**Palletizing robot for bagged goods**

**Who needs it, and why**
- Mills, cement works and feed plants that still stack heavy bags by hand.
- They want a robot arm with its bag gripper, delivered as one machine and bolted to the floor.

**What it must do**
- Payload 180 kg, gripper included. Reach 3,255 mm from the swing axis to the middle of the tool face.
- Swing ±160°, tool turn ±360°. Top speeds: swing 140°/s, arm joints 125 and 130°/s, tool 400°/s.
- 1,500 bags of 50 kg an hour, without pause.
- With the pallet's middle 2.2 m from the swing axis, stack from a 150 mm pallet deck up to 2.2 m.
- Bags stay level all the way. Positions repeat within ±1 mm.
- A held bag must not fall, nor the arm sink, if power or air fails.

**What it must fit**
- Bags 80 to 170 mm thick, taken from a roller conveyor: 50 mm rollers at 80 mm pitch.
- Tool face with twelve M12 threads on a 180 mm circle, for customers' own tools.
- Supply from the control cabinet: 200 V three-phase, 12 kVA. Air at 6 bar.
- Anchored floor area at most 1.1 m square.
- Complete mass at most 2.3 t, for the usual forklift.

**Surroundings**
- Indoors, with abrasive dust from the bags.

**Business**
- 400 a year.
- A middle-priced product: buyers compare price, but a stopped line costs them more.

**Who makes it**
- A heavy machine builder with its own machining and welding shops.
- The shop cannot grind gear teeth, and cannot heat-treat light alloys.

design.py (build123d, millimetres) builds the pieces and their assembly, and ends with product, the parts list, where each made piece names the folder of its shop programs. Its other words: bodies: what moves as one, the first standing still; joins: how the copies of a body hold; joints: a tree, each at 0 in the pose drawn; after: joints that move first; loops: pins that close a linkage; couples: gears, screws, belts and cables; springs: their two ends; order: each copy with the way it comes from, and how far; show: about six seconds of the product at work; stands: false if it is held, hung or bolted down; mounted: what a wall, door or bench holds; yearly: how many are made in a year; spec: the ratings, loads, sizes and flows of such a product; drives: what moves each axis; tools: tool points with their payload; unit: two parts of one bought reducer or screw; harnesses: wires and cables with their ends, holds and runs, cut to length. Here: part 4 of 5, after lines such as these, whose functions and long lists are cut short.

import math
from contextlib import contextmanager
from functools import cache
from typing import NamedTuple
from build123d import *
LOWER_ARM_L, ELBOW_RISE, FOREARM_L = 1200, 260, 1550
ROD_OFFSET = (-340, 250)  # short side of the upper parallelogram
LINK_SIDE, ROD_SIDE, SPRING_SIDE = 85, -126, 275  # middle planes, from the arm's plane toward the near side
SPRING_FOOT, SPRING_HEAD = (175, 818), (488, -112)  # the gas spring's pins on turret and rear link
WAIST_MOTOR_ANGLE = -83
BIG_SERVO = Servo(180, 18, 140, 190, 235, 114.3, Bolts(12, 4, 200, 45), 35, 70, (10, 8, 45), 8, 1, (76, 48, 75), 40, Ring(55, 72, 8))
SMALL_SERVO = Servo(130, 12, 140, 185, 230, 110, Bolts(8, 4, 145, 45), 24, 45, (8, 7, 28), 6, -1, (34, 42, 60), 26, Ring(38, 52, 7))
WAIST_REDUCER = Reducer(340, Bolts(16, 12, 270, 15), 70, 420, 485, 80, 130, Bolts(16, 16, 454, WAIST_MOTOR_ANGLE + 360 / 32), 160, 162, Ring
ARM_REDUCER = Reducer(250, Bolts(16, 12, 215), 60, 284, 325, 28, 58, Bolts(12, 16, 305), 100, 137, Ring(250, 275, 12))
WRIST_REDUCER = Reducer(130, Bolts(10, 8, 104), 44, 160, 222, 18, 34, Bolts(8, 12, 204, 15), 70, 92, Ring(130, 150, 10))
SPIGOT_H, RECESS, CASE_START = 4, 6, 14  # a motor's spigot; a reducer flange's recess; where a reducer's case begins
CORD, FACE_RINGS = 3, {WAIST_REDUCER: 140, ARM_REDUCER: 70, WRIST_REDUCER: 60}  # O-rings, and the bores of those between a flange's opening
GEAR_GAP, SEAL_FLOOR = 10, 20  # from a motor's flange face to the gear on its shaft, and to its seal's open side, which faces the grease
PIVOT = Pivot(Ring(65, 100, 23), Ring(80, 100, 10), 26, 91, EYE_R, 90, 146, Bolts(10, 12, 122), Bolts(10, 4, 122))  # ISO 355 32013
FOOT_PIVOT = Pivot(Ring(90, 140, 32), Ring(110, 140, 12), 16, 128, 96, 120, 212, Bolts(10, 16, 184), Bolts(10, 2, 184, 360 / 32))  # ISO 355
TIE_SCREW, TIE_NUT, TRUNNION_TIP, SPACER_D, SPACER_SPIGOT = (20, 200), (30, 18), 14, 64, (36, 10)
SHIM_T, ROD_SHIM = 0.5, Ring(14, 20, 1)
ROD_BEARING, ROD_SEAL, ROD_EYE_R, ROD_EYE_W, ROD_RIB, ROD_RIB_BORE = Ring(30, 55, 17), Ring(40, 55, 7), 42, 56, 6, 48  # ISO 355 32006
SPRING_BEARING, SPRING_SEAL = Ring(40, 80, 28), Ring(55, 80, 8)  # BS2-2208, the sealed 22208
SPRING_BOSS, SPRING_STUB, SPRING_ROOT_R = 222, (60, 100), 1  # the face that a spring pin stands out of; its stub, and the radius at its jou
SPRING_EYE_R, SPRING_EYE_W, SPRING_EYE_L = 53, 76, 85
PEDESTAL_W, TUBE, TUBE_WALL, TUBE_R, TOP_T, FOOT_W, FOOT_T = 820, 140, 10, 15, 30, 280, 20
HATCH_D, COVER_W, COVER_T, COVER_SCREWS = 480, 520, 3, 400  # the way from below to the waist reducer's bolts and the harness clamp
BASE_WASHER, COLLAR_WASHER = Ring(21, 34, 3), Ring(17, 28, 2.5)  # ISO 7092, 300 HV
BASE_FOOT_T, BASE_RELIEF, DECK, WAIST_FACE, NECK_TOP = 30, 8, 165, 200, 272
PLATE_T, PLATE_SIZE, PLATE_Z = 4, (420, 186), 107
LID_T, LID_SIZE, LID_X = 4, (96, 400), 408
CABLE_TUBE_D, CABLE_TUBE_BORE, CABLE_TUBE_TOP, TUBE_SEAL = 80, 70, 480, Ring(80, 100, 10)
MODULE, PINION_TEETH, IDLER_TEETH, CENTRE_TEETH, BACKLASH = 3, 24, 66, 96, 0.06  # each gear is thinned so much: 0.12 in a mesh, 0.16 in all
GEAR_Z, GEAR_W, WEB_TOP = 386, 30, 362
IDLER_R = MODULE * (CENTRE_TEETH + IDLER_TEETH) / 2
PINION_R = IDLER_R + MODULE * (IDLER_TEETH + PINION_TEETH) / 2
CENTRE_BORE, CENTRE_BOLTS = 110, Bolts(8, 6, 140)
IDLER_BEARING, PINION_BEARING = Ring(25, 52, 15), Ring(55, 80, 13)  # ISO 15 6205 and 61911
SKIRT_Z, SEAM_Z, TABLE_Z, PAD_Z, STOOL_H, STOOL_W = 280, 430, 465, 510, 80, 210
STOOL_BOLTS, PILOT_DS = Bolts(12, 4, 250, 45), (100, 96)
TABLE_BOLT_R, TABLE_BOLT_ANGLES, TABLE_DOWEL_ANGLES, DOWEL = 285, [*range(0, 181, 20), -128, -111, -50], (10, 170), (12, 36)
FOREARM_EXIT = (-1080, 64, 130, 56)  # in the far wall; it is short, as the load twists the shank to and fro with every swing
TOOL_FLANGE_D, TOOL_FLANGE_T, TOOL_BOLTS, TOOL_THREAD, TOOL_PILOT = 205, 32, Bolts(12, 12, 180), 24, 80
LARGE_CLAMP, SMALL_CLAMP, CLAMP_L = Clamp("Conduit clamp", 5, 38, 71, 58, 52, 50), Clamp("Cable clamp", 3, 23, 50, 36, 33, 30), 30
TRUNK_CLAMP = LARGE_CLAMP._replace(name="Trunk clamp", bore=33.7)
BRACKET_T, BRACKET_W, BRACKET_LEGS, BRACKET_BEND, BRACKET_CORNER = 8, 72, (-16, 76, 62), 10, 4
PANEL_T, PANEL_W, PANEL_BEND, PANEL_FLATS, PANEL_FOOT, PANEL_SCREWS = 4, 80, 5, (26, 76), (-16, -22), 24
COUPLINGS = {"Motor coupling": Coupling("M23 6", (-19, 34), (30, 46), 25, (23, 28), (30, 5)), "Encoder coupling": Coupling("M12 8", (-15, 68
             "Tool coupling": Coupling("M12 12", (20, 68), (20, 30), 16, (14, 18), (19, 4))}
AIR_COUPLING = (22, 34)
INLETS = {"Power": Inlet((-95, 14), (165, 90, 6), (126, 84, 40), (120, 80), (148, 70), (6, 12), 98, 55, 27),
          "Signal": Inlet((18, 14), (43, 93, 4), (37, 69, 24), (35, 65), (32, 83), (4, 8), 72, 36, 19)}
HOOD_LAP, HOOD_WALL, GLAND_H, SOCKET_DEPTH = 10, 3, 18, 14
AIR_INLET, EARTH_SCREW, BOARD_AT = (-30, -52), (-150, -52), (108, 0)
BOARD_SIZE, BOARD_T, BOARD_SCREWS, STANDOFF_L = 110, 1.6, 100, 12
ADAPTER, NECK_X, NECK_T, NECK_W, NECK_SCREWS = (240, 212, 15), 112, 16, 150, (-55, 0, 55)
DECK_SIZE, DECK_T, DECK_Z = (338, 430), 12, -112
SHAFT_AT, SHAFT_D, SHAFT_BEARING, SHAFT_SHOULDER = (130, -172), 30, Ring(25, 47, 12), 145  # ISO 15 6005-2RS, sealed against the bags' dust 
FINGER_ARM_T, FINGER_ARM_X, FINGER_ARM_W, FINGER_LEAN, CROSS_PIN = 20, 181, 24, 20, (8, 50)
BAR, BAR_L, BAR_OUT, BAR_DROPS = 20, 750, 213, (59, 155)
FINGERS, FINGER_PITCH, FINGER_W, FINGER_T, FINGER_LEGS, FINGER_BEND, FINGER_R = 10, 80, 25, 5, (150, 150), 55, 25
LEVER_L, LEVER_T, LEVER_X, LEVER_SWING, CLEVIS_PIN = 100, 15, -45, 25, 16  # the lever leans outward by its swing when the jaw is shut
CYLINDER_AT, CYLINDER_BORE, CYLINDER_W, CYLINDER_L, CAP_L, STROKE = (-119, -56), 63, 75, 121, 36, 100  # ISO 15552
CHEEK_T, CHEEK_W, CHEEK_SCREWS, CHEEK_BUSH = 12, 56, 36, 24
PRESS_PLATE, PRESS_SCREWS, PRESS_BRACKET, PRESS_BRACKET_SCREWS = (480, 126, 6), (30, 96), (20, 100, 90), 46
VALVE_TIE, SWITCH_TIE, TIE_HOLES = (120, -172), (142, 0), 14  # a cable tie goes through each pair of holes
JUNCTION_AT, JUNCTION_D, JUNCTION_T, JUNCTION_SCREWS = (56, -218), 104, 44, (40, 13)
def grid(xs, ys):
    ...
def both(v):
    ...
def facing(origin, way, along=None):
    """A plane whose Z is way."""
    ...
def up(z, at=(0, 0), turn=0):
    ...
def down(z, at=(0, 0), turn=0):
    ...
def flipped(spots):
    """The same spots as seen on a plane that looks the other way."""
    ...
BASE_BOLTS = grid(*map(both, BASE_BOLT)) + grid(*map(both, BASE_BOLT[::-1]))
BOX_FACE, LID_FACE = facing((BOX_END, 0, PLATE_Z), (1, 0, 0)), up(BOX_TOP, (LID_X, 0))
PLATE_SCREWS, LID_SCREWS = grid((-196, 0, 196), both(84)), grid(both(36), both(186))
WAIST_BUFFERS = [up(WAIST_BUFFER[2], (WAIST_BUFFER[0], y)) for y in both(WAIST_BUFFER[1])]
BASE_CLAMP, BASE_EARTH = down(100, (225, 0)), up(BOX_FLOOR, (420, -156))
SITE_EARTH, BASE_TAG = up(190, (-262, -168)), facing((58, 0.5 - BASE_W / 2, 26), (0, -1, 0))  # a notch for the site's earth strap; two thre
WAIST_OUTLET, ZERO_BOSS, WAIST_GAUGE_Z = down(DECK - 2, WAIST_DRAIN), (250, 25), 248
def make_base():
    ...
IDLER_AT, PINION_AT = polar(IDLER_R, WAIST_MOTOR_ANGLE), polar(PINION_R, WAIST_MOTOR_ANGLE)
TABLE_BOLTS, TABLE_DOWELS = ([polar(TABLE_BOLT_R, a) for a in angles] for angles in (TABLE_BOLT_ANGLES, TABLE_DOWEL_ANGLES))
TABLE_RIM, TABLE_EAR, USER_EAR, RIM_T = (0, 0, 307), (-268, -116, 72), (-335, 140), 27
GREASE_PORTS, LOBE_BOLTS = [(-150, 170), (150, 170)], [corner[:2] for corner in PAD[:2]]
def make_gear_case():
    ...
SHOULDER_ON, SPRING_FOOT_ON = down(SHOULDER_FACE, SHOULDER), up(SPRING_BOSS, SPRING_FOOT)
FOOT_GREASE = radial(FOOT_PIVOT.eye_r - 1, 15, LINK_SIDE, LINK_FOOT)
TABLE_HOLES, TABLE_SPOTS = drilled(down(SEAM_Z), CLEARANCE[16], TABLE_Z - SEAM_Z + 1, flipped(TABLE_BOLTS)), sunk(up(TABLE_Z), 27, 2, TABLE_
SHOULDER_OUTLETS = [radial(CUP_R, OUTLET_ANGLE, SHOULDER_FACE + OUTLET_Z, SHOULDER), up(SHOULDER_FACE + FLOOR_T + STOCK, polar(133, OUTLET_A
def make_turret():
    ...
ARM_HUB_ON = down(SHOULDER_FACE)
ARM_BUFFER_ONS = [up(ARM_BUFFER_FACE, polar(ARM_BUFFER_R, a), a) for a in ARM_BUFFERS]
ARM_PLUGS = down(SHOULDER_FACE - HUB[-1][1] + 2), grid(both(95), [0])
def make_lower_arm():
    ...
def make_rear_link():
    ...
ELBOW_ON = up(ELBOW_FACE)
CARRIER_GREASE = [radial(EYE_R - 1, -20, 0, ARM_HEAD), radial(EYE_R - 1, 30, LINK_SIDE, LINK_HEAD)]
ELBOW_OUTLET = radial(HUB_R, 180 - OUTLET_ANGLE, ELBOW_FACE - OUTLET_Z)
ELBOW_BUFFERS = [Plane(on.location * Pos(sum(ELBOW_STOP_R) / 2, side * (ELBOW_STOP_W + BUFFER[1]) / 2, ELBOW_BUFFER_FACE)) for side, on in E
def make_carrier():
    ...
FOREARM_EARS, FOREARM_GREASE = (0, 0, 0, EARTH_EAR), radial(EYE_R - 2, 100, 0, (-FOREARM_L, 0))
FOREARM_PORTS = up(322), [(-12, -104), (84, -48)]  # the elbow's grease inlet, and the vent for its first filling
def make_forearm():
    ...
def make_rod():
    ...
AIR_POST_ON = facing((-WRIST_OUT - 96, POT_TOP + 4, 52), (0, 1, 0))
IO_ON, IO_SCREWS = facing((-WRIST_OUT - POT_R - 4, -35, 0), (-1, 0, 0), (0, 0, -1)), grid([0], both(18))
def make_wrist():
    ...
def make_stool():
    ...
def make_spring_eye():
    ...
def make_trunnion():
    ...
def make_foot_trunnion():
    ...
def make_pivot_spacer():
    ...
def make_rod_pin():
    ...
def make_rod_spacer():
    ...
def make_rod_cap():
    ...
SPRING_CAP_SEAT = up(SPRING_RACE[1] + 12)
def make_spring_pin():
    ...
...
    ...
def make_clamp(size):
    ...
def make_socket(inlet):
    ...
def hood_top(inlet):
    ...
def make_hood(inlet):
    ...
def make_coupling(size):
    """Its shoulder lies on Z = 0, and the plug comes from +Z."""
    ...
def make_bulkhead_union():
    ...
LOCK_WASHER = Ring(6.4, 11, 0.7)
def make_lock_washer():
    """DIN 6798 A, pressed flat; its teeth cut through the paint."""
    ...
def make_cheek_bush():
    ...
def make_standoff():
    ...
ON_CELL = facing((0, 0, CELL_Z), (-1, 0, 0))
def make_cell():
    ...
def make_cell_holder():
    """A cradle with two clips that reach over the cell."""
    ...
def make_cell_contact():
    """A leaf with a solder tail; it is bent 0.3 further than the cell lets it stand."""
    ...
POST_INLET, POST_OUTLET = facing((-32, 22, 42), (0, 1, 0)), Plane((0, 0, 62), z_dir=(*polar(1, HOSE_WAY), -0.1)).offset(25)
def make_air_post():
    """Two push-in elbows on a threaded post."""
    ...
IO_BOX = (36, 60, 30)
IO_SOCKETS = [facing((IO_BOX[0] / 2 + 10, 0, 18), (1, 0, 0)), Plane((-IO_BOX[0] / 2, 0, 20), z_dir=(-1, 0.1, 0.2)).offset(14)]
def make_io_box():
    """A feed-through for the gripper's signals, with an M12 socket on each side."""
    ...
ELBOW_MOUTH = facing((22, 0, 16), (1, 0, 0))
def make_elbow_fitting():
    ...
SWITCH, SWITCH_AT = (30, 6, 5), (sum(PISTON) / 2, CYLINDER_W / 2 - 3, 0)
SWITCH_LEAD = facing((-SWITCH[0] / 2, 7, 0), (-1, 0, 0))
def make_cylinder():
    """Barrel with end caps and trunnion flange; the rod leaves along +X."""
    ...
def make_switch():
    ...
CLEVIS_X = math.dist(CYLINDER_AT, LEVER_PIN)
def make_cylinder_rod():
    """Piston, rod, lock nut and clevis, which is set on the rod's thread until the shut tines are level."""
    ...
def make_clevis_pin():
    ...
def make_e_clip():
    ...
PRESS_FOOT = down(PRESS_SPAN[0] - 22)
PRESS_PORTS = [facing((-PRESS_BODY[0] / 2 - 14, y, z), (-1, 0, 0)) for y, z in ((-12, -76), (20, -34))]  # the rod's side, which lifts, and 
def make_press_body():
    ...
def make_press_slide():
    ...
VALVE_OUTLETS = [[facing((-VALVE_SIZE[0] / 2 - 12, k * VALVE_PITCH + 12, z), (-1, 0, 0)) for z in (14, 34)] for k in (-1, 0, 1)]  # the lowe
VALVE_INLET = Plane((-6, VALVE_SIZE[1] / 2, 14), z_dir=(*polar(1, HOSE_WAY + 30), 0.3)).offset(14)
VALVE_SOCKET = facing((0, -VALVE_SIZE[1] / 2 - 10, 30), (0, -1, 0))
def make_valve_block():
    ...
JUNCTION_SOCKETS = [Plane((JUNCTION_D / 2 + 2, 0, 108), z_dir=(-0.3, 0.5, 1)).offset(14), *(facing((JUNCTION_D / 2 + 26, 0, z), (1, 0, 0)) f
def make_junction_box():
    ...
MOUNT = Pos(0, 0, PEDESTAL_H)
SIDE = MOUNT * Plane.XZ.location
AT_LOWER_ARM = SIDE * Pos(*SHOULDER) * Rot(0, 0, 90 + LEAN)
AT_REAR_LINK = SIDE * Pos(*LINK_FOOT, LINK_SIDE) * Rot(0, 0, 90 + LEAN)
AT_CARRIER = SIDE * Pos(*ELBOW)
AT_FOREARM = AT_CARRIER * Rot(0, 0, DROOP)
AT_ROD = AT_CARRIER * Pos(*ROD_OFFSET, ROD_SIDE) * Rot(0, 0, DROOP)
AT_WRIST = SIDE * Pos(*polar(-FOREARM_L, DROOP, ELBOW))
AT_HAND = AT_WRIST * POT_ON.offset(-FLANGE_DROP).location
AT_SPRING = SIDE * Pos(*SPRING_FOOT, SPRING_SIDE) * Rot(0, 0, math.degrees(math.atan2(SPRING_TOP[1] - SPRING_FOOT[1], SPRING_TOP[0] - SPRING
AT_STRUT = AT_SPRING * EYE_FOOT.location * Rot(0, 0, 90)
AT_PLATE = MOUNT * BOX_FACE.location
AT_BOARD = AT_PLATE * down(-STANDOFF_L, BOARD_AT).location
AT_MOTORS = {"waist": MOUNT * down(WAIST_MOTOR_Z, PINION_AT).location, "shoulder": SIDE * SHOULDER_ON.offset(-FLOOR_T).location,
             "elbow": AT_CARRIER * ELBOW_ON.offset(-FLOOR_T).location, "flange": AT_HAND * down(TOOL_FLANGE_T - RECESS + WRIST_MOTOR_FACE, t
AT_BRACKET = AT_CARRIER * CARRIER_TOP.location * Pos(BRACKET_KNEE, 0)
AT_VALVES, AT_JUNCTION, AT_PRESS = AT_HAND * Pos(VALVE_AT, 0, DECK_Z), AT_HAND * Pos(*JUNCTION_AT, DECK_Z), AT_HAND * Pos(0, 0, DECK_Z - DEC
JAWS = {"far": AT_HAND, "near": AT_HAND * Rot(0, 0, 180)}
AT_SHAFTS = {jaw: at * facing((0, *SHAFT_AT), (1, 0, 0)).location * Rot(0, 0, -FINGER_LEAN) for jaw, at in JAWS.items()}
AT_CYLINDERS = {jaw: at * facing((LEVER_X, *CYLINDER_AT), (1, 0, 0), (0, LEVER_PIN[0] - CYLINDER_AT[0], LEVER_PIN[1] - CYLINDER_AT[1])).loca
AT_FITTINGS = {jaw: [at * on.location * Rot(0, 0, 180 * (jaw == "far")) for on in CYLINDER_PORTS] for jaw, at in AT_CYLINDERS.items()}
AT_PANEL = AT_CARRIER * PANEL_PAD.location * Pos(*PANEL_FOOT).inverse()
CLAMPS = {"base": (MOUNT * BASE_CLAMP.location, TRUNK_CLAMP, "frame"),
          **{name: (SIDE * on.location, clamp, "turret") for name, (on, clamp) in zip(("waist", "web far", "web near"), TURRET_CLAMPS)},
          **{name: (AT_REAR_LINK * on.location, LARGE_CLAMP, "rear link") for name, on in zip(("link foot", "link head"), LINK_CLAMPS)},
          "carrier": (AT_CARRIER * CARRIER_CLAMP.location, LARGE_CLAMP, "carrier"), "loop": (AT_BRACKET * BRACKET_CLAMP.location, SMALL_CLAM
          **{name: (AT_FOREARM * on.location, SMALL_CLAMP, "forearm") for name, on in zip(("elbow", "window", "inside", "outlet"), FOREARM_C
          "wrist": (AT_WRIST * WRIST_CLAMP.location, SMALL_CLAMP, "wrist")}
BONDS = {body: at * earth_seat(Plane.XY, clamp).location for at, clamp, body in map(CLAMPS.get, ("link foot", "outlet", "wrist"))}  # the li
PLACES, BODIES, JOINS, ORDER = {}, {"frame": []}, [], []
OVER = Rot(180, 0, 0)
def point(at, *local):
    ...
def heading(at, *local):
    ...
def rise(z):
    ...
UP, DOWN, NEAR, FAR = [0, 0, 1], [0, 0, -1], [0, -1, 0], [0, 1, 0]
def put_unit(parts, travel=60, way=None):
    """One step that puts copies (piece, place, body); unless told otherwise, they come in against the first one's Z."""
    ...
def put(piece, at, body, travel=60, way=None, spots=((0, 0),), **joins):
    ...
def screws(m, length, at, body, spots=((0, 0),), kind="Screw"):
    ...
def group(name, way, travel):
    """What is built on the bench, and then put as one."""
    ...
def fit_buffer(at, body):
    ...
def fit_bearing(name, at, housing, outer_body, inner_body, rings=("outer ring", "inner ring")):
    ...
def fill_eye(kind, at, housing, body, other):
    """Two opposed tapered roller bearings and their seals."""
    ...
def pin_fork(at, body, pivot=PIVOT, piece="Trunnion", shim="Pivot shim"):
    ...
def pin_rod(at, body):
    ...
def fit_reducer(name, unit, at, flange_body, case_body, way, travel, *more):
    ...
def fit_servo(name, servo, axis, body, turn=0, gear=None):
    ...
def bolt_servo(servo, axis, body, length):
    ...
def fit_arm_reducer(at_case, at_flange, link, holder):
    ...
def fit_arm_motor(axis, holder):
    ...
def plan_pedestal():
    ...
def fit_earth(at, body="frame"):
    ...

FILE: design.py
def plan_base():
    at = MOUNT * rise(WAIST_FACE)
    with group("base", UP, 100):
        put("Base", MOUNT, "frame")
        put("Cable tube", MOUNT, "frame", 120, press="Base-1")
        for on in (down(DECK), up(CABLE_TUBE_TOP)):
            put("Tube grommet", MOUNT * on.location, "frame", 30, press="Cable tube-1")
        fit_earth(MOUNT * BASE_EARTH.location)
        fit_reducer("Waist", WAIST_REDUCER, at, "frame", "turret", UP, 300, ("Waist reducer input sleeve", at * Rot(0, 0, WAIST_MOTOR_ANGLE), "centre gear"))
        screws(16, 60, MOUNT * down(DECK).location, "frame", WAIST_REDUCER.flange_bolts.spots)
        put("Outlet plug", MOUNT * WAIST_OUTLET.location, "frame")
        screws(8, 12, MOUNT * SITE_EARTH.location, "frame")
        for on in WAIST_BUFFERS:
            fit_buffer(MOUNT * on.location, "frame")
    put("Base washer", MOUNT * rise(BASE_FOOT_T), "frame", spots=BASE_BOLTS)
    screws(20, 65, MOUNT * rise(BASE_FOOT_T + BASE_WASHER.width), "frame", BASE_BOLTS)
    outside = AT_PLATE * rise(PLATE_T)
    with group("connector plate", heading(AT_PLATE), 100):
        put("Connector plate", AT_PLATE, "frame")
        for name, inlet in INLETS.items():
            put(f"{name} socket", outside * Pos(*inlet.at), "frame")
            screws(*inlet.screw, outside * Pos(*inlet.at, inlet.flange[2]), "frame", four(inlet.screws))
        put("Bulkhead union", outside * Pos(*AIR_INLET), "frame")
        put("Bulkhead nut", AT_PLATE * down(0, AIR_INLET).location, "frame")
        fit_earth(AT_PLATE * down(0, EARTH_SCREW).location)
        put("Earth nut", outside * Pos(*EARTH_SCREW), "frame")
        put("Standoff", AT_BOARD * rise(-STANDOFF_L), "frame", spots=BOARD_HOLES)
        with group("battery board", heading(AT_BOARD), 60):
            board = put("Battery board", AT_BOARD, "frame")
            for holder in (AT_BOARD * Pos(*spot, BOARD_T) for spot in CELL_SPOTS):
                cradle, *contacts = put_unit([("Cell holder", holder, "frame"), *(("Cell contact", holder * Rot(0, 0, turn), "frame") for turn in (0, 180))], 20)
                JOINS.extend([contact, board, "solder"] for contact in contacts)
                put("Cell", holder * ON_CELL.location, "frame", 30, heading(holder), snap=cradle)
        screws(3, 6, AT_BOARD * rise(BOARD_T), "frame", BOARD_HOLES)
    screws(6, 16, outside, "frame", PLATE_SCREWS)


def plan_waist():
    put("Gear case", MOUNT, "turret", 260)
    put("Collar washer", MOUNT * rise(WEB_TOP), "turret", 130, spots=WAIST_REDUCER.collar_bolts.spots)
    screws(16, 60, MOUNT * rise(WEB_TOP + COLLAR_WASHER.width), "turret", WAIST_REDUCER.collar_bolts.spots)
    centre = MOUNT * Rot(0, 0, WAIST_MOTOR_ANGLE)
    idler, pinion = centre * Pos(IDLER_R, 0), centre * Pos(PINION_R, 0)
    put("Centre gear", centre, "centre gear", 110)
    screws(8, 45, centre * rise(CENTRE_BAND[1]), "centre gear", CENTRE_BOLTS.spots)
    fit_bearing("Pinion bearing", pinion * rise(PINION_FOOT), "Gear case-1", "turret", "waist rotor")
    put("Idler pin", idler, "turret", 110, press="Gear case-1")
    with group("idler", UP, 70):
        put("Idler", idler * Rot(0, 0, 180 / IDLER_TEETH), "idler")
        fit_bearing("Idler bearing", idler * down(IDLER_RIB[0]).location, "Idler-1", "idler", "turret")
        put("Idler spacer", idler, "turret")
        fit_bearing("Idler bearing", idler * rise(IDLER_RIB[1]), "Idler-1", "idler", "turret")
    put("End washer", idler * rise(IDLER_BAND[1]), "turret")
    screws(8, 25, idler * rise(IDLER_BAND[1] + WASHER_T), "turret")
    put("Dowel 12x36", MOUNT * rise(SEAM_Z - DOWEL[1] / 2), "turret", spots=TABLE_DOWELS, press="Gear case-1")
    with group("turret", UP, 100):
        put("Turret", MOUNT, "turret")
        put("Pivot seal", MOUNT * rise(SEAM_Z + 2), "turret", 30, DOWN, press="Turret-1")
        fill_eye("Foot", AT_REAR_LINK, "Turret-1", "turret", "rear link")
        for on in (*SHOULDER_OUTLETS, FOOT_GREASE):
            put("Outlet plug", SIDE * on.location, "turret", 110)
    screws(16, 60, MOUNT * rise(TABLE_Z - TABLE_SPOTS.depth), "turret", TABLE_BOLTS)
    screws(12, 45, MOUNT * down(SEAM_Z - RIM_T).location, "turret", flipped(LOBE_BOLTS))
    screws(12, 12, MOUNT * rise(TABLE_Z), "turret", GREASE_PORTS, "Grease plug")
    stool = MOUNT * Pos(*PINION_AT, PAD_Z)
    put("Pilot ring", stool, "turret", press="Turret-1")
    with group("waist motor", UP, 200):
        fit_servo("Servo", BIG_SERVO, "waist", "turret", -WAIST_MOTOR_ANGLE)
        with group("stool", DOWN, 100):
            put("Motor stool", stool, "turret")
            put("Motor seal", AT_MOTORS["waist"] * down(SEAL_FLOOR).location, "turret", 40, press="Motor stool-1")
        bolt_servo(BIG_SERVO, "waist", "turret", 35)
        put("Pinion", pinion, "waist rotor", 100, DOWN)
        put("End washer", pinion * down(PINION_STEP).location, "waist rotor", 190)
        put("Screw M8x25", pinion * down(PINION_STEP - WASHER_T).location, "waist rotor", 210)
    screws(12, 100, stool * rise(STOOL_H), "turret", STOOL_BOLTS.spots)


def plan_arm():
    with group("lower arm", FAR, 300):
        put("Lower arm", AT_LOWER_ARM, "lower arm")
        fit_arm_reducer(AT_LOWER_ARM * ARM_HUB_ON.location, SIDE * SHOULDER_ON.location, "lower arm", "turret")
        screws(12, 12, AT_LOWER_ARM * ARM_PLUGS[0].location, "lower arm", ARM_PLUGS[1], "Grease plug")
        for on in ARM_BUFFER_ONS:
            fit_buffer(AT_LOWER_ARM * on.location, "lower arm")
    fit_arm_motor("shoulder", "turret")
    put("Rear link", AT_REAR_LINK, "rear link", 220, UP)
    pin_fork(AT_REAR_LINK, "rear link", FOOT_PIVOT, "Foot trunnion", "Foot shim")
    arm_head, link_head = AT_LOWER_ARM * Pos(LOWER_ARM_L, 0), AT_REAR_LINK * Pos(LOWER_ARM_L, 0)
    with group("carrier", UP, 200):
        put("Carrier", AT_CARRIER, "carrier")
        fill_eye("Pivot", arm_head, "Carrier-1", "carrier", "lower arm")
        fill_eye("Pivot", link_head, "Carrier-1", "carrier", "rear link")
        for on in (ELBOW_OUTLET, *CARRIER_GREASE):
            put("Outlet plug", AT_CARRIER * on.location, "carrier")
        for on in ELBOW_BUFFERS:
            fit_buffer(AT_CARRIER * on.location, "carrier")
    pin_fork(arm_head, "lower arm")
    pin_fork(link_head, "rear link")
    put("Loop bracket", AT_BRACKET, "carrier")
    screws(8, 20, AT_BRACKET * rise(BRACKET_T), "carrier", BRACKET_HOLES)
    with group("forearm", NEAR, 150):
        put("Forearm", AT_FOREARM, "forearm")
        fit_arm_reducer(AT_FOREARM * ELBOW_ON.location, AT_CARRIER * ELBOW_ON.location, "forearm", "carrier")
        screws(12, 12, AT_FOREARM * FOREARM_PORTS[0].location, "forearm", FOREARM_PORTS[1], "Grease plug")
        fill_eye("Pivot", AT_WRIST, "Forearm-1", "forearm", "wrist")
        put("Outlet plug", AT_FOREARM * FOREARM_GREASE.location, "forearm")
    fit_arm_motor("elbow", "carrier")
    pins = {"turret": SIDE * Pos(*SPRING_FOOT), "rear link": SIDE * Pos(*SPRING_TOP)}
    for body, pin in pins.items():
        put("Spring pin", pin, body, SPRING_STUB[1] + 20, press=f"{body.capitalize()}-1")
    with group("gas spring", NEAR, 80):  # it goes on empty, and is charged through its valve
        put_unit([("Gas spring barrel", AT_STRUT, "spring barrel"), ("Gas spring rod", AT_STRUT, "spring rod")])
        put("Bellows", AT_STRUT, "spring rod", 280, heading(AT_STRUT, 0, 0, -1))
        for at, body, holder in ((AT_SPRING, "spring rod", "turret"), (AT_SPRING * Pos(SPRING_L + 2 * SPRING_EYE_L, 0) * Rot(0, 0, 180), "spring barrel", "rear link")):
            eye = put("Spring eye", at, body, 40, heading(at, -1, 0, 0))
            fit_bearing("Spring bearing", at * rise(-SPRING_BEARING.width / 2), eye, body, holder)
            put("Spring seal", at * rise(SPRING_EYE_W / 2 - 1 - SPRING_SEAL.width), body, 30, press=eye)
    for body, pin in pins.items():
        put("Spring cap", pin, body, 40)
        screws(12, 200, pin * SPRING_CAP_SEAT.location, body)


def plan_wrist():
    unit, at = WRIST_REDUCER, AT_HAND * rise(TOOL_FLANGE_T - RECESS)
    with group("wrist", [-1, 0, 0], 200):
        put("Wrist housing", AT_WRIST, "wrist")
        with group("motor adapter", DOWN, 110):
            put("Motor adapter", at, "wrist")
            put("Wrist motor seal", AT_MOTORS["flange"] * down(SEAL_FLOOR).location, "wrist", 40, press="Motor adapter-1")
            screws(6, 10, at * ADAPTER_TOP.location, "wrist", ADAPTER_PORTS, "Grease plug")
        fit_reducer("Wrist", unit, at, "hand", "wrist", DOWN, 80)
        screws(8, 45, at * down(unit.collar_from).location, "wrist", unit.collar_bolts.spots)
        with group("flange motor", UP, 240):
            fit_servo("Wrist servo", SMALL_SERVO, "flange", "wrist", gear="Wrist reducer input gear")
        bolt_servo(SMALL_SERVO, "flange", "wrist", 25)
        put("Tool flange", AT_HAND, "hand", 30, DOWN)
        screws(10, 30, AT_HAND * down(11).location, "hand", unit.flange_bolts.spots)
        put("Outlet plug", AT_HAND * FLANGE_OUTLET.location, "hand")
        put("Air post", AT_WRIST * AIR_POST_ON.location, "wrist")
        put("Signal box", AT_WRIST * IO_ON.location, "wrist")
        screws(6, 40, AT_WRIST * IO_ON.offset(IO_BOX[2]).location, "wrist", IO_SCREWS)
    pin_fork(AT_WRIST, "wrist")
    ends = {"carrier": AT_CARRIER * Pos(*ROD_OFFSET), "wrist": AT_WRIST * Pos(*ROD_OFFSET)}
    with group("rod", FAR, 60):
        put("Levelling rod", AT_ROD, "rod")
        for body, end in ends.items():
            fill_eye("Rod", end * rise(ROD_SIDE), "Levelling rod-1", "rod", body)
            put("Rod spacer", end, body, 20)
    for body, end in ends.items():
        pin_rod(end, body)


def plan_couplings():
    put("Coupling bracket", AT_PANEL, "carrier")
    screws(6, 16, AT_PANEL * rise(PANEL_T), "carrier", PANEL_HOLES)
    behind = AT_PANEL * PANEL_BACK.location
    put("Bulkhead union", behind * Pos(*AIR_COUPLING, PANEL_T), "carrier", 30)
    put("Bulkhead nut", behind * down(0, AIR_COUPLING).location, "carrier", 30)
    for name, size in COUPLINGS.items():
        put(name, behind * Pos(*size.at), "carrier", 35, heading(behind * OVER))
        put(f"Panel nut M{size.thread}", behind * Pos(*size.at, PANEL_T), "carrier", 30)


def plan_clamps():
    """The harnesses are laid in the open clamps, and then the screws go in."""
    for body, at in BONDS.items():
        fit_earth(at, body)
    for name, (at, size, body) in CLAMPS.items():
        clamp = put(size.name, at, body, 40)
        if name == "base":  # between the pedestal's legs, and up through its hatch
            ORDER[-1] = {"put": [clamp], "path": [[0, 0, -20], [-BASE_CLAMP.origin.X, 0, 0], [0, 0, -400], [0, -PEDESTAL_W, 0]]}
    for at, size, body in CLAMPS.values():
        screws(6, size.screw_l, at * rise(size.grip), body, size.spots)


def fit_cylinder(jaw):
    at, barrel = AT_CYLINDERS[jaw], f"{jaw} cylinder"
    with group(barrel, UP, 60):
        cylinder = put_unit([("Cylinder", at, barrel), ("Cylinder rod", at, f"{jaw} piston")])[0]
        for fitting in AT_FITTINGS[jaw]:
            put("Elbow fitting", fitting, barrel, 20)
        put("Cylinder switch", at * Pos(*SWITCH_AT), barrel, 20, heading(at, 0, 1, 0), clamp=cylinder)
        for k, (x, s) in enumerate(zip(CHEEK_XS, both(1)), 1):
            cheek = JAWS[jaw] * facing((x - CHEEK_T / 2, *CYLINDER_AT), (1, 0, 0)).location
            with group(f"{jaw} cheek {k}", heading(at, 0, 0, s), 30):
                put("Cheek bush", cheek, "hand", 20, press=put("Cylinder cheek", cheek, "hand"))


def fit_cross_pin(at, body, hub):
    put("Cross pin", at * facing((0, -CROSS_PIN[1] / 2, 0), (0, 1, 0)).location, body, press=hub)


def fit_jaw(jaw):
    at, body = AT_SHAFTS[jaw], f"{jaw} fingers"
    with group(f"{jaw} shaft", DOWN, 90):
        put("Finger shaft", at, body)
        lever = at * rise(LEVER_X) * Rot(0, 0, LEVER_TURN)
        fit_cross_pin(lever, body, put("Lever", lever * rise(-LEVER_T / 2), body, 260))
        for k, turn in enumerate((0, 180)):
            end = at * Rot(0, 0, FINGER_LEAN) * Rot(0, turn, 0) * rise(SHAFT_SHOULDER)
            with group(f"{jaw} block {k + 1}", heading(end), 60):
                fit_bearing("Shaft bearing", end * down(SHAFT_BEARING.width).location, put("Bearing block", end, "hand"), "hand", body)
        for z in both(FINGER_ARM_X):
            fit_cross_pin(at * rise(z), body, put("Finger arm", at * rise(z - FINGER_ARM_T / 2), body, 40, heading(at, 0, 0, z / FINGER_ARM_X)))
    pin = AT_CYLINDERS[jaw] * Pos(CLEVIS_X, 0) * OVER
    put("Clevis pin", pin, f"{jaw} piston", 45)
    put("E-clip", pin * rise(-17.38) * Rot(0, 0, 90), f"{jaw} piston", 30, heading(pin, 0, -1, 0))
    with group(f"{jaw} comb", heading(at, -1, 0, 0), 20):
        put("Finger bar", at * facing((BAR_OUT, 0, 0), (1, 0, 0), (0, 0, 1)).location, body, spots=grid([0], BAR_DROPS))
        finger = at * facing((BAR_OUT - BAR / 2, FINGER_HOLES[0][0] - BAR_DROPS[0], 0), (-1, 0, 0), (0, -1, 0)).location
        put("Finger", finger, body, 20, spots=[s[::-1] for s in FINGER_SPOTS])
        screws(6, 20, finger * rise(FINGER_T), body, grid([x for x, _ in FINGER_HOLES], [x for x, _ in FINGER_SPOTS]))
    screws(6, 40, at * rise(-FINGER_ARM_T / 2) * ARM_EDGE.location, body, grid([x for x, _ in ARM_SCREWS], both(FINGER_ARM_X)))


def plan_gripper():
    put("Dowel 10x20", AT_HAND * rise(-TOOL_DOWEL[1] / 2), "hand", 30, DOWN, TOOL_DOWELS, press="Tool flange-1")
    with group("neck", DOWN, 40):
        put("Adapter plate", AT_HAND * rise(-ADAPTER[2]), "hand")
        for x in both(NECK_X):
            put("Neck plate", AT_HAND * facing((x - NECK_T / 2, 0, DECK_Z + NECK_H / 2), (1, 0, 0)).location, "hand", 30, DOWN)
        screws(8, 25, AT_HAND * rise(-9), "hand", NECK_SPOTS)
    screws(12, 35, AT_HAND * down(-ADAPTER[2]).location, "hand", FLANGE_SCREWS)
    above, below = AT_HAND * rise(DECK_Z), AT_HAND * down(DECK_Z - DECK_T).location
    with group("gripper", DOWN, 140):
        put("Gripper deck", AT_PRESS, "hand")
        put("Press bracket", AT_PRESS, "hand", 30, DOWN)
        screws(8, 30, above, "hand", PRESS_BRACKET_SPOTS)
        put_unit([("Press cylinder", AT_PRESS, "hand"), ("Press slide", AT_PRESS, "press")], 210, DOWN)
        screws(8, 35, AT_PRESS * PRESS_SIDE.offset(PRESS_BRACKET[0]).location, "hand", PRESS_SIDE_SCREWS)
        for jaw in JAWS:
            fit_cylinder(jaw)
        put("Valve block", AT_VALVES, "hand")
        put("Junction box", AT_JUNCTION, "hand")
        screws(6, 25, below, "hand", flipped(CHEEK_SPOTS + VALVE_SPOTS + about(JUNCTION_AT, JUNCTION_FEET)))
        for jaw in JAWS:
            fit_jaw(jaw)
        screws(8, 30, above, "hand", BLOCK_SPOTS)
    screws(8, 30, below, "hand", NECK_SPOTS)
    put("Press plate", AT_PRESS * PRESS_FOOT.location, "press", 20)
    put("Button screw", AT_PRESS * PRESS_FOOT.offset(PRESS_PLATE[2]).location, "press", 30, spots=four(PRESS_SCREWS))


def plan_covers():
    put("Pedestal cover", MOUNT * down(-TOP_T).location, "frame", TUBE + 20)
    screws(6, 16, MOUNT * down(-TOP_T - COVER_T).location, "frame", COVER_SPOTS)
    put("Box lid", MOUNT * LID_FACE.location, "frame", 30)
    screws(6, 16, MOUNT * LID_FACE.offset(LID_T).location, "frame", LID_SCREWS)
    for name, inlet in INLETS.items():
        put(f"{name} hood", AT_PLATE * Pos(*inlet.at, PLATE_T), "frame", clamp=f"{name} socket-1")

for stage in (plan_pedestal, plan_base, plan_waist, plan_arm, plan_wrist, plan_couplings, plan_clamps, plan_gripper, plan_covers):
    stage()


# ================================================================ wiring
# Supply rails, all from the controller's cabinet:
#   200 V three-phase from four servo amplifiers, by the power socket: 42 A rms and 110 A peak to each large motor (16 mm2), 17 and 50 A to the wrist's (4 mm2)
#     At 0.83 N m an amp the windings reach 3,950 rpm on 200 V; the amplifiers weaken the field for the last 5% of the elbow's top speed.
#   24 V from four brake outputs, by the power socket: 1.2 A to each brake, on a pair beside its motor's wires
#   5 V, 0.4 A by the signal socket to the battery board (fuse 1.1 A), which feeds the four encoders and backs them with 3.6 V cells
#   24 V, 0.3 A by the signal socket and the signal box to the gripper: three valve outputs, two reed-switch inputs, one pressure-switch input
#   air at 6 bar by the bulkhead union and the air post to the valve block; without current the valves' springs shut the jaws and lift the press,
#     and without air the block's check valves keep the jaws shut
# The amplifiers guard motors and cables against overload and short circuit. Each motor's frame, the base, the connector plate and the rear link have an earth core
#   of their own; the forearm is bonded to the wrist, which its motor earths. Outside the base every phase lies in conduit, in the waist's sleeve or in a sheathed cable.
# Each encoder answers its amplifier on a pair of its own, under a screen that is carried through every plug to the board, the connector plate and the cabinet.
# The stop buttons are on cabinet and pendant: they drop the amplifiers' contactor and the brakes.
AXES = list(AT_MOTORS)
ENCODER_NETS = [("+5V", "GND", f"SD{k}+", f"SD{k}-", "VBAT", "GND", "SCREEN") for k in range(1, 5)]
MOTOR_NETS = [(f"U{k}", f"V{k}", f"W{k}", "PE", f"BRAKE{k}+", f"BRAKE{k}-") for k in range(1, 5)]
BOARD_NETS = ("+5V_IN", "GND", *(net for nets in ENCODER_NETS for net in nets[2:4]), "SCREEN")
TOOL_NETS = ("+24V", "0V", "VALVE1", "VALVE2", "VALVE3", "AIR_OK", "SHUT1", "SHUT2")
COLOURS = ("brown", "blue", "white", "green", "yellow", "grey", "pink", "red", "violet", "black", "orange")


def end(on, by, at, **more):
    return {"on": on, "by": by, "at": point(at), "out": heading(at), **more}


def hold(name):
    at, size, _ = CLAMPS[name]
    copy = next(k for k, place in enumerate(PLACES[size.name], 1) if point(place) == point(at))
    return {"by": f"{size.name}-{copy}", "at": point(at, 0, 0, size.height / 2), "along": heading(at, 1, 0, 0)}


def cable(kind, d, a, b, nets, amps, pins=None, colours=COLOURS):
    """A cable whose cores leave a on the given pins, and reach b on pins 1, 2 and so on."""
    cores = zip(nets, pins or range(1, 99), colours, amps if isinstance(amps, tuple) else [amps] * len(nets))
    return {"kind": kind, "d": d, "from": a, "to": b, "cores": [[net, str(pin), str(k), colour, load] for k, (net, pin, colour, load) in enumerate(cores, 1)]}


def hose(d, colour, a, b):
    return {"kind": f"{colour} PU hose {d}x{d * 2 // 3}", "d": d, "from": a, "to": b}


def motor_cores(k):
    """Net, the plug's pin, mm2, colour and amps. The M40's pins count U, V, W, earth, +, -; the M23's 1, 2, earth, 4, 5, 6, with the brake on 4 and 5 and W on 6."""
    size, amps, pins = (16, 42, (1, 2, 3, 4, 5, 6)) if k < 3 else (4, 17, (1, 2, 6, 3, 4, 5))
    cores = [(size, "red", amps), (size, "white", amps), (size, "black", amps), (size, "green-yellow", 0), (0.5, "brown", 1.2), (0.5, "blue", 1.2)]
    return [(net, pin, *core) for net, pin, core in zip(MOTOR_NETS[k], pins, cores)]


def motor_wires(k, to):
    """Fine-stranded single wires, which bear far more twist than a cable."""
    return [[net, f"power.{pole}", f"{to}.{pin}", f"{mm2} mm2 {colour} PTFE flex 600 V", load] for pole, (net, pin, mm2, colour, load) in enumerate(motor_cores(k), 6 * k + 1)]


def servo_cable(k, a, b):
    """Its screen is clamped in the shells of both plugs."""
    return {"kind": "4x4+2x0.5 screened PUR robot cable 600 V", "d": 11.9, "from": a, "to": b,
            "cores": [[net, str(pin), str(pin), f"{colour} {mm2} mm2", load] for net, pin, mm2, colour, load in motor_cores(k)]}


def encoder_cable(k, a, b):
    return cable("6x0.25 screened torsion robot cable", 6.1, a, b, ENCODER_NETS[k], 0.1, colours=(*COLOURS[:6], "screen"))


def tool_cable(a, b, first=1):
    return cable("8x0.25 torsion robot cable", 6.3, a, b, TOOL_NETS, 0.3, range(first, 99))


def lead(name, a, b, way, line, holds=(), **cover):
    """A harness of one cable or hose."""
    return {"name": name, "ends": {"a": a, "b": b}, "holds": dict(holds), "runs": [{"via": ["a", *way, "b"], **cover}], "cables": [line]}


def tied(*via):
    return {"via": list(via), "cover": "ties"}


def sleeved(*via):
    return {"via": list(via), "cover": "braid"}


def piped(bore, *via):
    """In closed corrugated conduit, which ends in a fitting on each plug and in a branch piece at each fork."""
    return {"via": list(via), "cover": f"conduit {bore}"}


def seen_from(at, *points):
    return [point(at, *p) for p in points]


def motor_ends(k):
    servo, stator, plug = (BIG_SERVO, f"Servo stator-{k + 1}", "M40 6") if k < 3 else (SMALL_SERVO, "Wrist servo stator-1", "M23 6")
    return {f"{AXES[k]} {kind}": end(stator, by, AT_MOTORS[AXES[k]] * servo_socket(servo, kind == "encoder").location, keyed="numbered sleeves")
            for kind, by in (("motor", plug), ("encoder", "M12 8"))}


def couplings(front):
    """The arm's harness ends in the bracket's sockets, and the forearm's is plugged into them."""
    at = AT_PANEL * PANEL_BACK.location
    ends = {name.lower(): end(f"{name}-1", size.plug, at * Pos(*size.at, size.nose[1])) if front
            else end("Coupling bracket-1", size.plug, at * down(-size.body[1], size.at).location, drawn=f"{name}-1") for name, size in COUPLINGS.items()}
    return ends | {"air coupling": end("Bulkhead union-2", "fitting", at * (up(PANEL_T + 20, AIR_COUPLING) if front else down(PANEL_T - 24, AIR_COUPLING)).location)}


def inlet_end(name, **rating):
    inlet = INLETS[name]
    return end("Connector plate-1", f"heavy-duty {inlet.poles}", AT_PLATE * down(-SOCKET_DEPTH, inlet.at).location, drawn=f"{name} socket-1", **rating)


def bond_end(body, way):
    """A ring under a link's earth screw, whose wire leaves along the clamp beside it."""
    at = BONDS[body]
    return end(f"Earth screw M6x12-{list(BONDS).index(body) + 3}", "ring M6", at * facing((0, 0, LOCK_WASHER.width), (way, 0, 0)).location, row=heading(at))


AT_POST, AT_IO = AT_WRIST * AIR_POST_ON.location, AT_WRIST * IO_ON.location
ARM_HOLDS, FOREARM_HOLDS, LAST_CLAMP = list(CLAMPS)[:7], list(CLAMPS)[7:], hold("wrist")["by"]
ARM_HARNESS = {
    "name": "Arm", "after": LAST_CLAMP,
    "ends": {"power": inlet_end("Power", amps=70, mm2=16), "signal": inlet_end("Signal", amps=10), "link earth": bond_end("rear link", 1),
             "air": end("Bulkhead union-1", "fitting", AT_PLATE * down(PLATE_T - 24, AIR_INLET).location),
             "base earth": end("Earth screw M6x12-1", "ring M6", MOUNT * BASE_EARTH.location * facing((0, 0, LOCK_WASHER.width), (-1, 0, 0)).location, row=UP),
             "plate earth": end("Earth screw M6x12-2", "ring M6", AT_PLATE * facing((*EARTH_SCREW, -LOCK_WASHER.width), (1, 0, 0)).location, row=heading(AT_BOARD)),
             **{f"J{k}": {"board": "Battery board-1", "ref": f"J{k}", "keyed": "numbered sleeves"} for k in range(1, 6)},
             **motor_ends(0), **motor_ends(1), **motor_ends(2), **couplings(front=False)},
    "holds": {name: hold(name) for name in ARM_HOLDS},
    "runs": [sleeved("power", 280, "base"), ["signal", 250, "base"], ["air", 240, "base"], ["power", 160, "base earth"], ["power", 115, "plate earth"],
             {"via": ["signal", 100, "J5"], "cover": "twisted"},
             *([f"J{k}", 258, "base"] for k in range(1, 5)),
             # 620 of this run lie on the waist's axis and take 260 degrees a metre; the 6 mm cables bear 300, the single wires 500, and their loose PUR sleeve twists with them
             {"via": ["base", 1040, *seen_from(SIDE, (45, 60, 0), (0, DECK, 0), (0, CABLE_TUBE_TOP, 0)), "waist"], "cover": "sleeve"},
             {"via": ["waist", 330, "web far"], "cover": "sleeve"}, piped(18, "web far", 425, *seen_from(SIDE, (360, 735, 115)), "web near"),
             piped(18, "web near", 350, "shoulder motor"), ["web near", 402, "shoulder encoder"],
             piped(18, "web far", 640, *seen_from(SIDE, (345, 790, 150), (298, 740, 400)), "waist motor"),
             ["web far", 630, *seen_from(SIDE, (330, 812, 150), (270, 772, 400)), "waist encoder"],
             piped(29, "waist", 780, *seen_from(SIDE, (70, 930, -60), (190, 1150, -70)), "link foot"), piped(29, "link foot", 277, "link head"), ["link foot", 90, "link earth"],
             piped(29, "link head", 694, *seen_from(AT_CARRIER, (560, -120, -70)), "carrier"),
             piped(18, "carrier", 235, "elbow motor"), ["carrier", 285, "elbow encoder"],
             piped(10, "carrier", 140, "motor coupling"), ["carrier", 150, "encoder coupling"], ["carrier", 145, "tool coupling"], ["carrier", 160, "air coupling"]],
    "wires": [*(wire for k, to in enumerate(("waist motor", "shoulder motor", "elbow motor", "motor coupling")) for wire in motor_wires(k, to)),
              *(["PE", f"power.{pin}", f"{to} earth.1", "16 mm2 green-yellow PTFE flex"] for pin, to in ((25, "base"), (26, "plate"), (27, "link"))),
              *([net, f"signal.{pin}", f"J5.{pin}", f"AWG24 {colour}", 0.4 if pin < 3 else 0.05] for pin, (net, colour) in enumerate(zip(BOARD_NETS, COLOURS), 1))],
    "cables": [*(encoder_cable(k, f"J{k + 1}", f"{AXES[k]} encoder") for k in range(3)), encoder_cable(3, "J4", "encoder coupling"),
               tool_cable("signal", "tool coupling", len(BOARD_NETS) + 1), hose(12, "white", "air", "air coupling")]}
FOREARM_HARNESS = {
    "name": "Forearm", "after": LAST_CLAMP,
    "ends": {**couplings(front=True), **motor_ends(3), "tool": end("Signal box-1", "M12 12", AT_IO * IO_SOCKETS[0].location),
             "post": end("Air post-1", "fitting", AT_POST * POST_INLET.location), "forearm earth": bond_end("forearm", -1), "wrist earth": bond_end("wrist", 1)},
    "holds": {name: hold(name) for name in FOREARM_HOLDS},
    "runs": [["motor coupling", 215, "loop"], ["encoder coupling", 260, "loop"], ["tool coupling", 265, "loop"], ["air coupling", 250, "loop"],
             ["loop", 560, *seen_from(AT_CARRIER, (205, 290, 240), (243, 212, 310), (169, 94, 360)), "elbow"], tied("elbow", 196, "window"),
             tied("window", 685, *seen_from(AT_FOREARM, (-300, 110, 290), (-500, 100, 175)), "inside"),
             tied("inside", 567, *seen_from(AT_FOREARM, (*FOREARM_EXIT[:2], -15)), "outlet"),
             sleeved("outlet", 510, *seen_from(AT_WRIST, (30, -10, -165)), "wrist"),
             ["wrist", 270, *seen_from(AT_WRIST, (-315, 20, -195)), "flange motor"], ["wrist", 280, *seen_from(AT_WRIST, (-320, 70, -180)), "flange encoder"],
             ["wrist", 260, "tool"], ["wrist", 330, "post"], ["forearm earth", 62, "outlet"], ["wrist", 62, "wrist earth"]],
    "wires": [["PE", "wrist earth.1", "forearm earth.1", "4 mm2 green-yellow PTFE flex"]],
    "cables": [servo_cable(3, "motor coupling", "flange motor"), encoder_cable(3, "encoder coupling", "flange encoder"),
               tool_cable("tool coupling", "tool"), hose(12, "white", "air coupling", "post")]}
JAW_HOSES = {"far": [[560, (-270, -80, -150), (-215, -185, -190), (-150, -280, -50)], [400, (-255, -60, -110), (-225, -140, -100), (-140, -150, -5)]],
             "near": [[560, (-250, 110, -110), (-150, 280, -30)], [440, (-240, 90, -60), (-130, 150, -5)]]}  # free length, and the way from the valve
PRESS_HOSES = [[370, (-235, -4, -145), (-180, -12, -198)], [390, (-250, 24, -115), (-190, 22, -158)]]


def on_hand(length, *points):
    return [length, *seen_from(AT_HAND, *points)]


def deck_tie(spot, along):
    return {"tie": {"tie": "Gripper deck-1", "at": point(AT_HAND, *spot, DECK_Z + 3), "along": heading(AT_HAND, *along, 0)}}


SWITCH_LEADS = {"far": (on_hand(430, (205, -225, 0), (60, -235, 40), (-30, -250, 10)), {}),
                "near": ([*on_hand(300, (215, -170, -45), (160, -80, -100)), "tie", *on_hand(410, (140, 150, -70), (100, 255, -20))], deck_tie(SWITCH_TIE, (0, 1)))}


def valve_end(valve, port):
    return end("Valve block-1", "fitting", AT_VALVES * VALVE_OUTLETS[valve][port].location)


def junction_end(k, plug):
    return end("Junction box-1", plug, AT_JUNCTION * JUNCTION_SOCKETS[k].location, keyed="numbered sleeves")


def floor_lead(name, top, line, out):
    """It hangs from the connector plate, and goes on along the floor to the cabinet."""
    x, y, z = top["at"]
    foot = {"by": "open", "at": [x + out + 200, y, line["d"] / 2 + 1], "out": [-1, 0, 0]}
    return lead(name, top, foot, [round(z + out + 50, -1), [x + out, y, z - 200], [x + out, y, 220]], line)


HARNESSES = [
    ARM_HARNESS, FOREARM_HARNESS,
    # hose and conduit just wrap the wrist once each way, and hanging slack they stay above the finger tips
    lead("Gripper air", end("Air post-1", "fitting", AT_POST * POST_OUTLET.location), end("Valve block-1", "fitting", AT_VALVES * VALVE_INLET.location),
         on_hand(1300, (-200, 200, 310), (-370, 400, 130), (-360, 230, -50)), hose(12, "red", "a", "b")),
    lead("Gripper signals", end("Signal box-1", "M12 8", AT_IO * IO_SOCKETS[1].location, keyed="male plug"), junction_end(0, "M12 8"),
         on_hand(1200, (-170, -300, 180), (-40, -540, 200), (80, -370, 250)), cable("8x0.14 robot cable", 5.2, "a", "b", TOOL_NETS, 0.3), cover="conduit 8"),
    lead("Valve cable", junction_end(1, "M12 8"), end("Valve block-1", "M12 8", AT_VALVES * VALVE_SOCKET.location, keyed="numbered sleeves"),
         [*on_hand(180, (215, -195, -85)), "tie", *on_hand(305, (-110, -178, -104))], cable("6x0.25 cable", 5.5, "a", "b", TOOL_NETS[:6], 0.2), deck_tie(VALVE_TIE, (-1, 0))),
    *(lead(f"{jaw.capitalize()} switch lead", junction_end(k + 1, "M12 4"), end(f"Cylinder switch-{k}", "lead", AT_CYLINDERS[jaw] * Pos(*SWITCH_AT) * SWITCH_LEAD.location),
           way, cable("2x0.25 robot cable", 4, "a", "b", ("+24V", f"SHUT{k}"), 0.02), ties) for k, (jaw, (way, ties)) in enumerate(SWITCH_LEADS.items(), 1)),
    *(lead(f"{jaw.capitalize()} jaw hose {port + 1}", valve_end(2 * k, port), end(f"Elbow fitting-{2 * k + port + 1}", "fitting", AT_FITTINGS[jaw][port] * ELBOW_MOUTH.location),
           on_hand(*way), hose(8, "blue", "a", "b")) for k, jaw in enumerate(JAWS) for port, way in enumerate(JAW_HOSES[jaw])),
    *(lead(f"Press hose {port + 1}", valve_end(1, port), end("Press cylinder-1", "fitting", AT_PRESS * PRESS_PORTS[port].location), on_hand(*way), hose(8, "blue", "a", "b"))
      for port, way in enumerate(PRESS_HOSES)),
    *(floor_lead(f"{name} cable", end(f"{name} socket-1", f"heavy-duty {inlet.poles}", AT_PLATE * Pos(*inlet.at, PLATE_T + hood_top(inlet) + GLAND_H), drawn=f"{name} hood-1"),
                 {"kind": kind, "d": d, "from": "a", "to": "b"}, out)
      for (name, inlet), (kind, d, out) in zip(INLETS.items(), (("black motor cable", 32, 150), ("black screened signal cable", 20, 160)))),
    floor_lead("Air supply", end("Bulkhead union-1", "fitting", AT_PLATE * Pos(*AIR_INLET, PLATE_T + 20)), hose(12, "black", "a", "b"), 130)]


def copies(name, piece):
    return [at * piece for at in PLACES[name]]


if __name__ == "__main__":
    assembly = Compound(children=[
        *copies("Pedestal foot", make_pedestal_foot()),  # Pedestal foot
        *copies("Pedestal leg", make_pedestal_leg()),  # Pedestal leg
        *copies("Pedestal rail", make_pedestal_rail()),  # Pedestal rail
        *copies("Pedestal top", make_pedestal_top()),  # Pedestal top
        *copies("Pedestal cover", make_pedestal_cover()),  # Pedestal cover
        *copies("Base", make_base()),  # Base
        *copies("Gear case", make_gear_case()),  # Gear case
        *copies("Turret", make_turret()),  # Turret
        *copies("Lower arm", make_lower_arm()),  # Lower arm
        *copies("Rear link", make_rear_link()),  # Rear link
        *copies("Carrier", make_carrier()),  # Carrier
        *copies("Forearm", make_forearm()),  # Forearm
        *copies("Spring eye", make_spring_eye()),  # Spring eye
        *copies("Connector plate", make_connector_plate()),  # Connector plate
        *copies("Battery board", make_battery_board()),  # Battery board
        *copies("Loop bracket", make_loop_bracket()),  # Loop bracket
        *copies("Coupling bracket", make_coupling_bracket()),  # Coupling bracket
        *copies("Trunnion", make_trunnion()),  # Trunnion
        *copies("Foot trunnion", make_foot_trunnion()),  # Foot trunnion
        *copies("Pivot spacer", make_pivot_spacer()),  # Pivot spacer
        *copies("Rod pin", make_rod_pin()),  # Rod pin
        *copies("Rod spacer", make_rod_spacer()),  # Rod spacer
        *copies("Rod cap", make_rod_cap()),  # Rod cap
        *copies("Spring pin", make_spring_pin()),  # Spring pin
        *copies("Spring cap", make_spring_cap()),  # Spring cap
        *copies("Cable tube", make_cable_tube()),  # Cable tube
        *copies("Pilot ring", make_pilot_ring()),  # Pilot ring
        *copies("Pinion", make_pinion()),  # Pinion
        *copies("Idler", make_idler()),  # Idler
        *copies("Centre gear", make_centre_gear()),  # Centre gear
        *copies("Idler pin", make_idler_pin()),  # Idler pin
        *copies("Idler spacer", make_idler_spacer()),  # Idler spacer
        *copies("End washer", make_end_washer()),  # End washer
        *copies("Motor adapter", make_motor_adapter()),  # Motor adapter
        *copies("Tool flange", make_tool_flange()),  # Tool flange
        *copies("Adapter plate", make_adapter_plate()),  # Adapter plate
        *copies("Neck plate", make_neck_plate()),  # Neck plate
        *copies("Gripper deck", make_gripper_deck()),  # Gripper deck
        *copies("Cylinder cheek", make_cylinder_cheek()),  # Cylinder cheek
        *copies("Bearing block", make_bearing_block()),  # Bearing block
        *copies("Finger shaft", make_finger_shaft()),  # Finger shaft
        *copies("Lever", make_lever()),  # Lever
        *copies("Finger arm", make_finger_arm()),  # Finger arm
        *copies("Finger bar", make_finger_bar()),  # Finger bar
        *copies("Finger", make_finger()),  # Finger
        *copies("Press plate", make_press_plate()),  # Press plate
        *copies("Press bracket", make_press_bracket()),  # Press bracket
        *copies("Pivot shim", make_pivot_shim()),  # Pivot shim
        *copies("Foot shim", make_foot_shim()),  # Foot shim
        *copies("Levelling rod", make_rod()),  # Levelling rod
        *copies("Wrist housing", make_wrist()),  # Wrist housing
        *copies("Motor stool", make_stool()),  # Motor stool
        *copies("Box lid", make_lid()),  # Box lid
        *copies("Servo stator", make_stator(BIG_SERVO)),  # Servo stator
        *copies("Servo rotor", make_rotor(BIG_SERVO)),  # Servo rotor
        *copies("Servo brake", make_brake(BIG_SERVO)),  # Servo brake
        *copies("Servo encoder", make_encoder(BIG_SERVO)),  # Servo encoder
        *copies("Servo key", make_key(BIG_SERVO)),  # Servo key
        *copies("Wrist servo stator", make_stator(SMALL_SERVO)),  # Wrist servo stator
        *copies("Wrist servo rotor", make_rotor(SMALL_SERVO)),  # Wrist servo rotor
        *copies("Wrist servo brake", make_brake(SMALL_SERVO)),  # Wrist servo brake
        *copies("Wrist servo encoder", make_encoder(SMALL_SERVO)),  # Wrist servo encoder
        *copies("Wrist servo key", make_key(SMALL_SERVO)),  # Wrist servo key
        *copies("Waist reducer case", make_reducer_case(WAIST_REDUCER)),  # Waist reducer case
        *copies("Waist reducer flange", make_reducer_flange(WAIST_REDUCER)),  # Waist reducer flange
        *copies("Waist reducer seal", make_lip_seal(WAIST_REDUCER.seal)),  # Waist reducer seal
        *copies("Waist reducer O-ring", make_o_ring(WAIST_REDUCER.body - 5)),  # Waist reducer O-ring
        *copies("Waist reducer face ring", make_o_ring(FACE_RINGS[WAIST_REDUCER])),  # Waist reducer face ring
        *copies("Arm reducer case", make_reducer_case(ARM_REDUCER)),  # Arm reducer case
        *copies("Arm reducer flange", make_reducer_flange(ARM_REDUCER)),  # Arm reducer flange
        *copies("Arm reducer seal", make_lip_seal(ARM_REDUCER.seal)),  # Arm reducer seal
        *copies("Arm reducer O-ring", make_o_ring(ARM_REDUCER.body - 5)),  # Arm reducer O-ring
        *copies("Arm reducer face ring", make_o_ring(FACE_RINGS[ARM_REDUCER])),  # Arm reducer face ring
        *copies("Wrist reducer case", make_reducer_case(WRIST_REDUCER)),  # Wrist reducer case
        *copies("Wrist reducer flange", make_reducer_flange(WRIST_REDUCER)),  # Wrist reducer flange
        *copies("Wrist reducer seal", make_lip_seal(WRIST_REDUCER.seal)),  # Wrist reducer seal
        *copies("Wrist reducer O-ring", make_o_ring(WRIST_REDUCER.body - 5)),  # Wrist reducer O-ring
        *copies("Wrist reducer face ring", make_o_ring(FACE_RINGS[WRIST_REDUCER])),  # Wrist reducer face ring
        *copies("Waist reducer input sleeve", make_input_sleeve()),  # Waist reducer input sleeve
        *copies("Arm reducer input gear", make_input_gear(BIG_SERVO)),  # Arm reducer input gear
        *copies("Wrist reducer input gear", make_input_gear(SMALL_SERVO)),  # Wrist reducer input gear
        *copies("Pivot bearing cup", make_taper_race(PIVOT.bearing, True)),  # Pivot bearing cup
        *copies("Pivot bearing cone", make_taper_race(PIVOT.bearing, False)),  # Pivot bearing cone
        *copies("Foot bearing cup", make_taper_race(FOOT_PIVOT.bearing, True)),  # Foot bearing cup
        *copies("Foot bearing cone", make_taper_race(FOOT_PIVOT.bearing, False)),  # Foot bearing cone
        *copies("Rod bearing cup", make_taper_race(ROD_BEARING, True)),  # Rod bearing cup
        *copies("Rod bearing cone", make_taper_race(ROD_BEARING, False)),  # Rod bearing cone
        *copies("Spring bearing outer ring", make_race(SPRING_BEARING, True)),  # Spring bearing outer ring
        *copies("Spring bearing inner ring", make_race(SPRING_BEARING, False)),  # Spring bearing inner ring
        *copies("Idler bearing outer ring", make_race(IDLER_BEARING, True)),  # Idler bearing outer ring
        *copies("Idler bearing inner ring", make_race(IDLER_BEARING, False)),  # Idler bearing inner ring
        *copies("Pinion bearing outer ring", make_race(PINION_BEARING, True)),  # Pinion bearing outer ring
        *copies("Pinion bearing inner ring", make_race(PINION_BEARING, False)),  # Pinion bearing inner ring
        *copies("Shaft bearing outer ring", make_race(SHAFT_BEARING, True)),  # Shaft bearing outer ring
        *copies("Shaft bearing inner ring", make_race(SHAFT_BEARING, False)),  # Shaft bearing inner ring
        *copies("Pivot seal", make_lip_seal(PIVOT.seal)),  # Pivot seal
        *copies("Foot seal", make_lip_seal(FOOT_PIVOT.seal)),  # Foot seal
        *copies("Rod seal", make_lip_seal(ROD_SEAL)),  # Rod seal
        *copies("Spring seal", make_lip_seal(SPRING_SEAL)),  # Spring seal
        *copies("Motor seal", make_lip_seal(BIG_SERVO.seal)),  # Motor seal
        *copies("Wrist motor seal", make_lip_seal(SMALL_SERVO.seal)),  # Wrist motor seal
        *copies("Gas spring barrel", make_barrel()),  # Gas spring barrel
        *copies("Gas spring rod", make_piston_rod()),  # Gas spring rod
        *copies("Signal box", make_io_box()),  # Signal box
        *copies("Cylinder switch", make_switch()),  # Cylinder switch
        *copies("Earth lock washer", make_lock_washer()),  # Earth lock washer
        *copies("E-clip", make_e_clip()),  # E-clip
        *copies("Press cylinder", make_press_body()),  # Press cylinder
        *copies("Press slide", make_press_slide()),  # Press slide
        *copies("Bellows", make_bellows()),  # Bellows
        *copies("Cheek bush", make_cheek_bush()),  # Cheek bush
        *copies("Buffer", make_buffer()),  # Buffer
        *copies("Power socket", make_socket(INLETS["Power"])),  # Power socket
        *copies("Signal socket", make_socket(INLETS["Signal"])),  # Signal socket
        *copies("Power hood", make_hood(INLETS["Power"])),  # Power hood
        *copies("Signal hood", make_hood(INLETS["Signal"])),  # Signal hood
        *copies("Motor coupling", make_coupling(COUPLINGS["Motor coupling"])),  # Motor coupling
        *copies("Encoder coupling", make_coupling(COUPLINGS["Encoder coupling"])),  # Encoder coupling
        *copies("Tool coupling", make_coupling(COUPLINGS["Tool coupling"])),  # Tool coupling
        *copies("Panel nut M25", make_nut(25, *COUPLINGS["Motor coupling"].nut)),  # Panel nut M25
        *copies("Panel nut M16", make_nut(16, *COUPLINGS["Tool coupling"].nut)),  # Panel nut M16
        *copies("Bulkhead union", make_bulkhead_union()),  # Bulkhead union
        *copies("Cell", make_cell()),  # Cell
        *copies("Cell holder", make_cell_holder()),  # Cell holder
        *copies("Cell contact", make_cell_contact()),  # Cell contact
        *copies("Tube grommet", make_tube_grommet()),  # Tube grommet
        *copies("Button screw", make_button_screw()),  # Button screw
        *copies("Outlet plug", make_outlet_plug()),  # Outlet plug
        *copies("Cross pin", make_cross_pin()),  # Cross pin
        *copies("Standoff", make_standoff()),  # Standoff
        *copies("Air post", make_air_post()),  # Air post
        *copies("Cylinder", make_cylinder()),  # Cylinder
        *copies("Cylinder rod", make_cylinder_rod()),  # Cylinder rod
        *copies("Elbow fitting", make_elbow_fitting()),  # Elbow fitting
        *copies("Clevis pin", make_clevis_pin()),  # Clevis pin
        *copies("Valve block", make_valve_block()),  # Valve block
        *copies("Junction box", make_junction_box()),  # Junction box
        *copies("Dowel 12x36", make_pin(*DOWEL)),  # Dowel 12x36
        *copies("Dowel 10x20", make_pin(*TOOL_DOWEL)),  # Dowel 10x20
        *copies("Bulkhead nut", make_nut(20, 26, 5)),  # Bulkhead nut
        *copies("Earth nut", make_nut(6, 10, 5.2)),  # Earth nut
        *copies("Tie nut", make_nut(TIE_SCREW[0], *TIE_NUT)),  # Tie nut
        *copies("Rod shim", make_washer(ROD_SHIM)),  # Rod shim
        *copies("Collar washer", make_washer(COLLAR_WASHER)),  # Collar washer
        *copies("Base washer", make_washer(BASE_WASHER)),  # Base washer
        *copies("Conduit clamp", make_clamp(LARGE_CLAMP)),  # Conduit clamp
        *copies("Trunk clamp", make_clamp(TRUNK_CLAMP)),  # Trunk clamp
        *copies("Cable clamp", make_clamp(SMALL_CLAMP)),  # Cable clamp
        *copies("Screw M3x6", make_screw(3, 6)),  # Screw M3x6
        *copies("Screw M4x8", make_screw(4, 8)),  # Screw M4x8
        *copies("Grease plug M6x10", make_screw(6, 10)),  # Grease plug M6x10
        *copies("Earth screw M6x12", make_screw(6, 12)),  # Earth screw M6x12
        *copies("Screw M6x12", make_screw(6, 12)),  # Screw M6x12
        *copies("Screw M6x16", make_screw(6, 16)),  # Screw M6x16
        *copies("Screw M6x20", make_screw(6, 20)),  # Screw M6x20
        *copies("Screw M6x25", make_screw(6, 25)),  # Screw M6x25
        *copies("Screw M6x30", make_screw(6, 30)),  # Screw M6x30
        *copies("Screw M6x40", make_screw(6, 40)),  # Screw M6x40
        *copies("Screw M6x50", make_screw(6, 50)),  # Screw M6x50
        *copies("Screw M8x12", make_screw(8, 12)),  # Screw M8x12
        *copies("Screw M8x20", make_screw(8, 20)),  # Screw M8x20
        *copies("Screw M8x25", make_screw(8, 25)),  # Screw M8x25
        *copies("Screw M8x30", make_screw(8, 30)),  # Screw M8x30
        *copies("Screw M8x35", make_screw(8, 35)),  # Screw M8x35
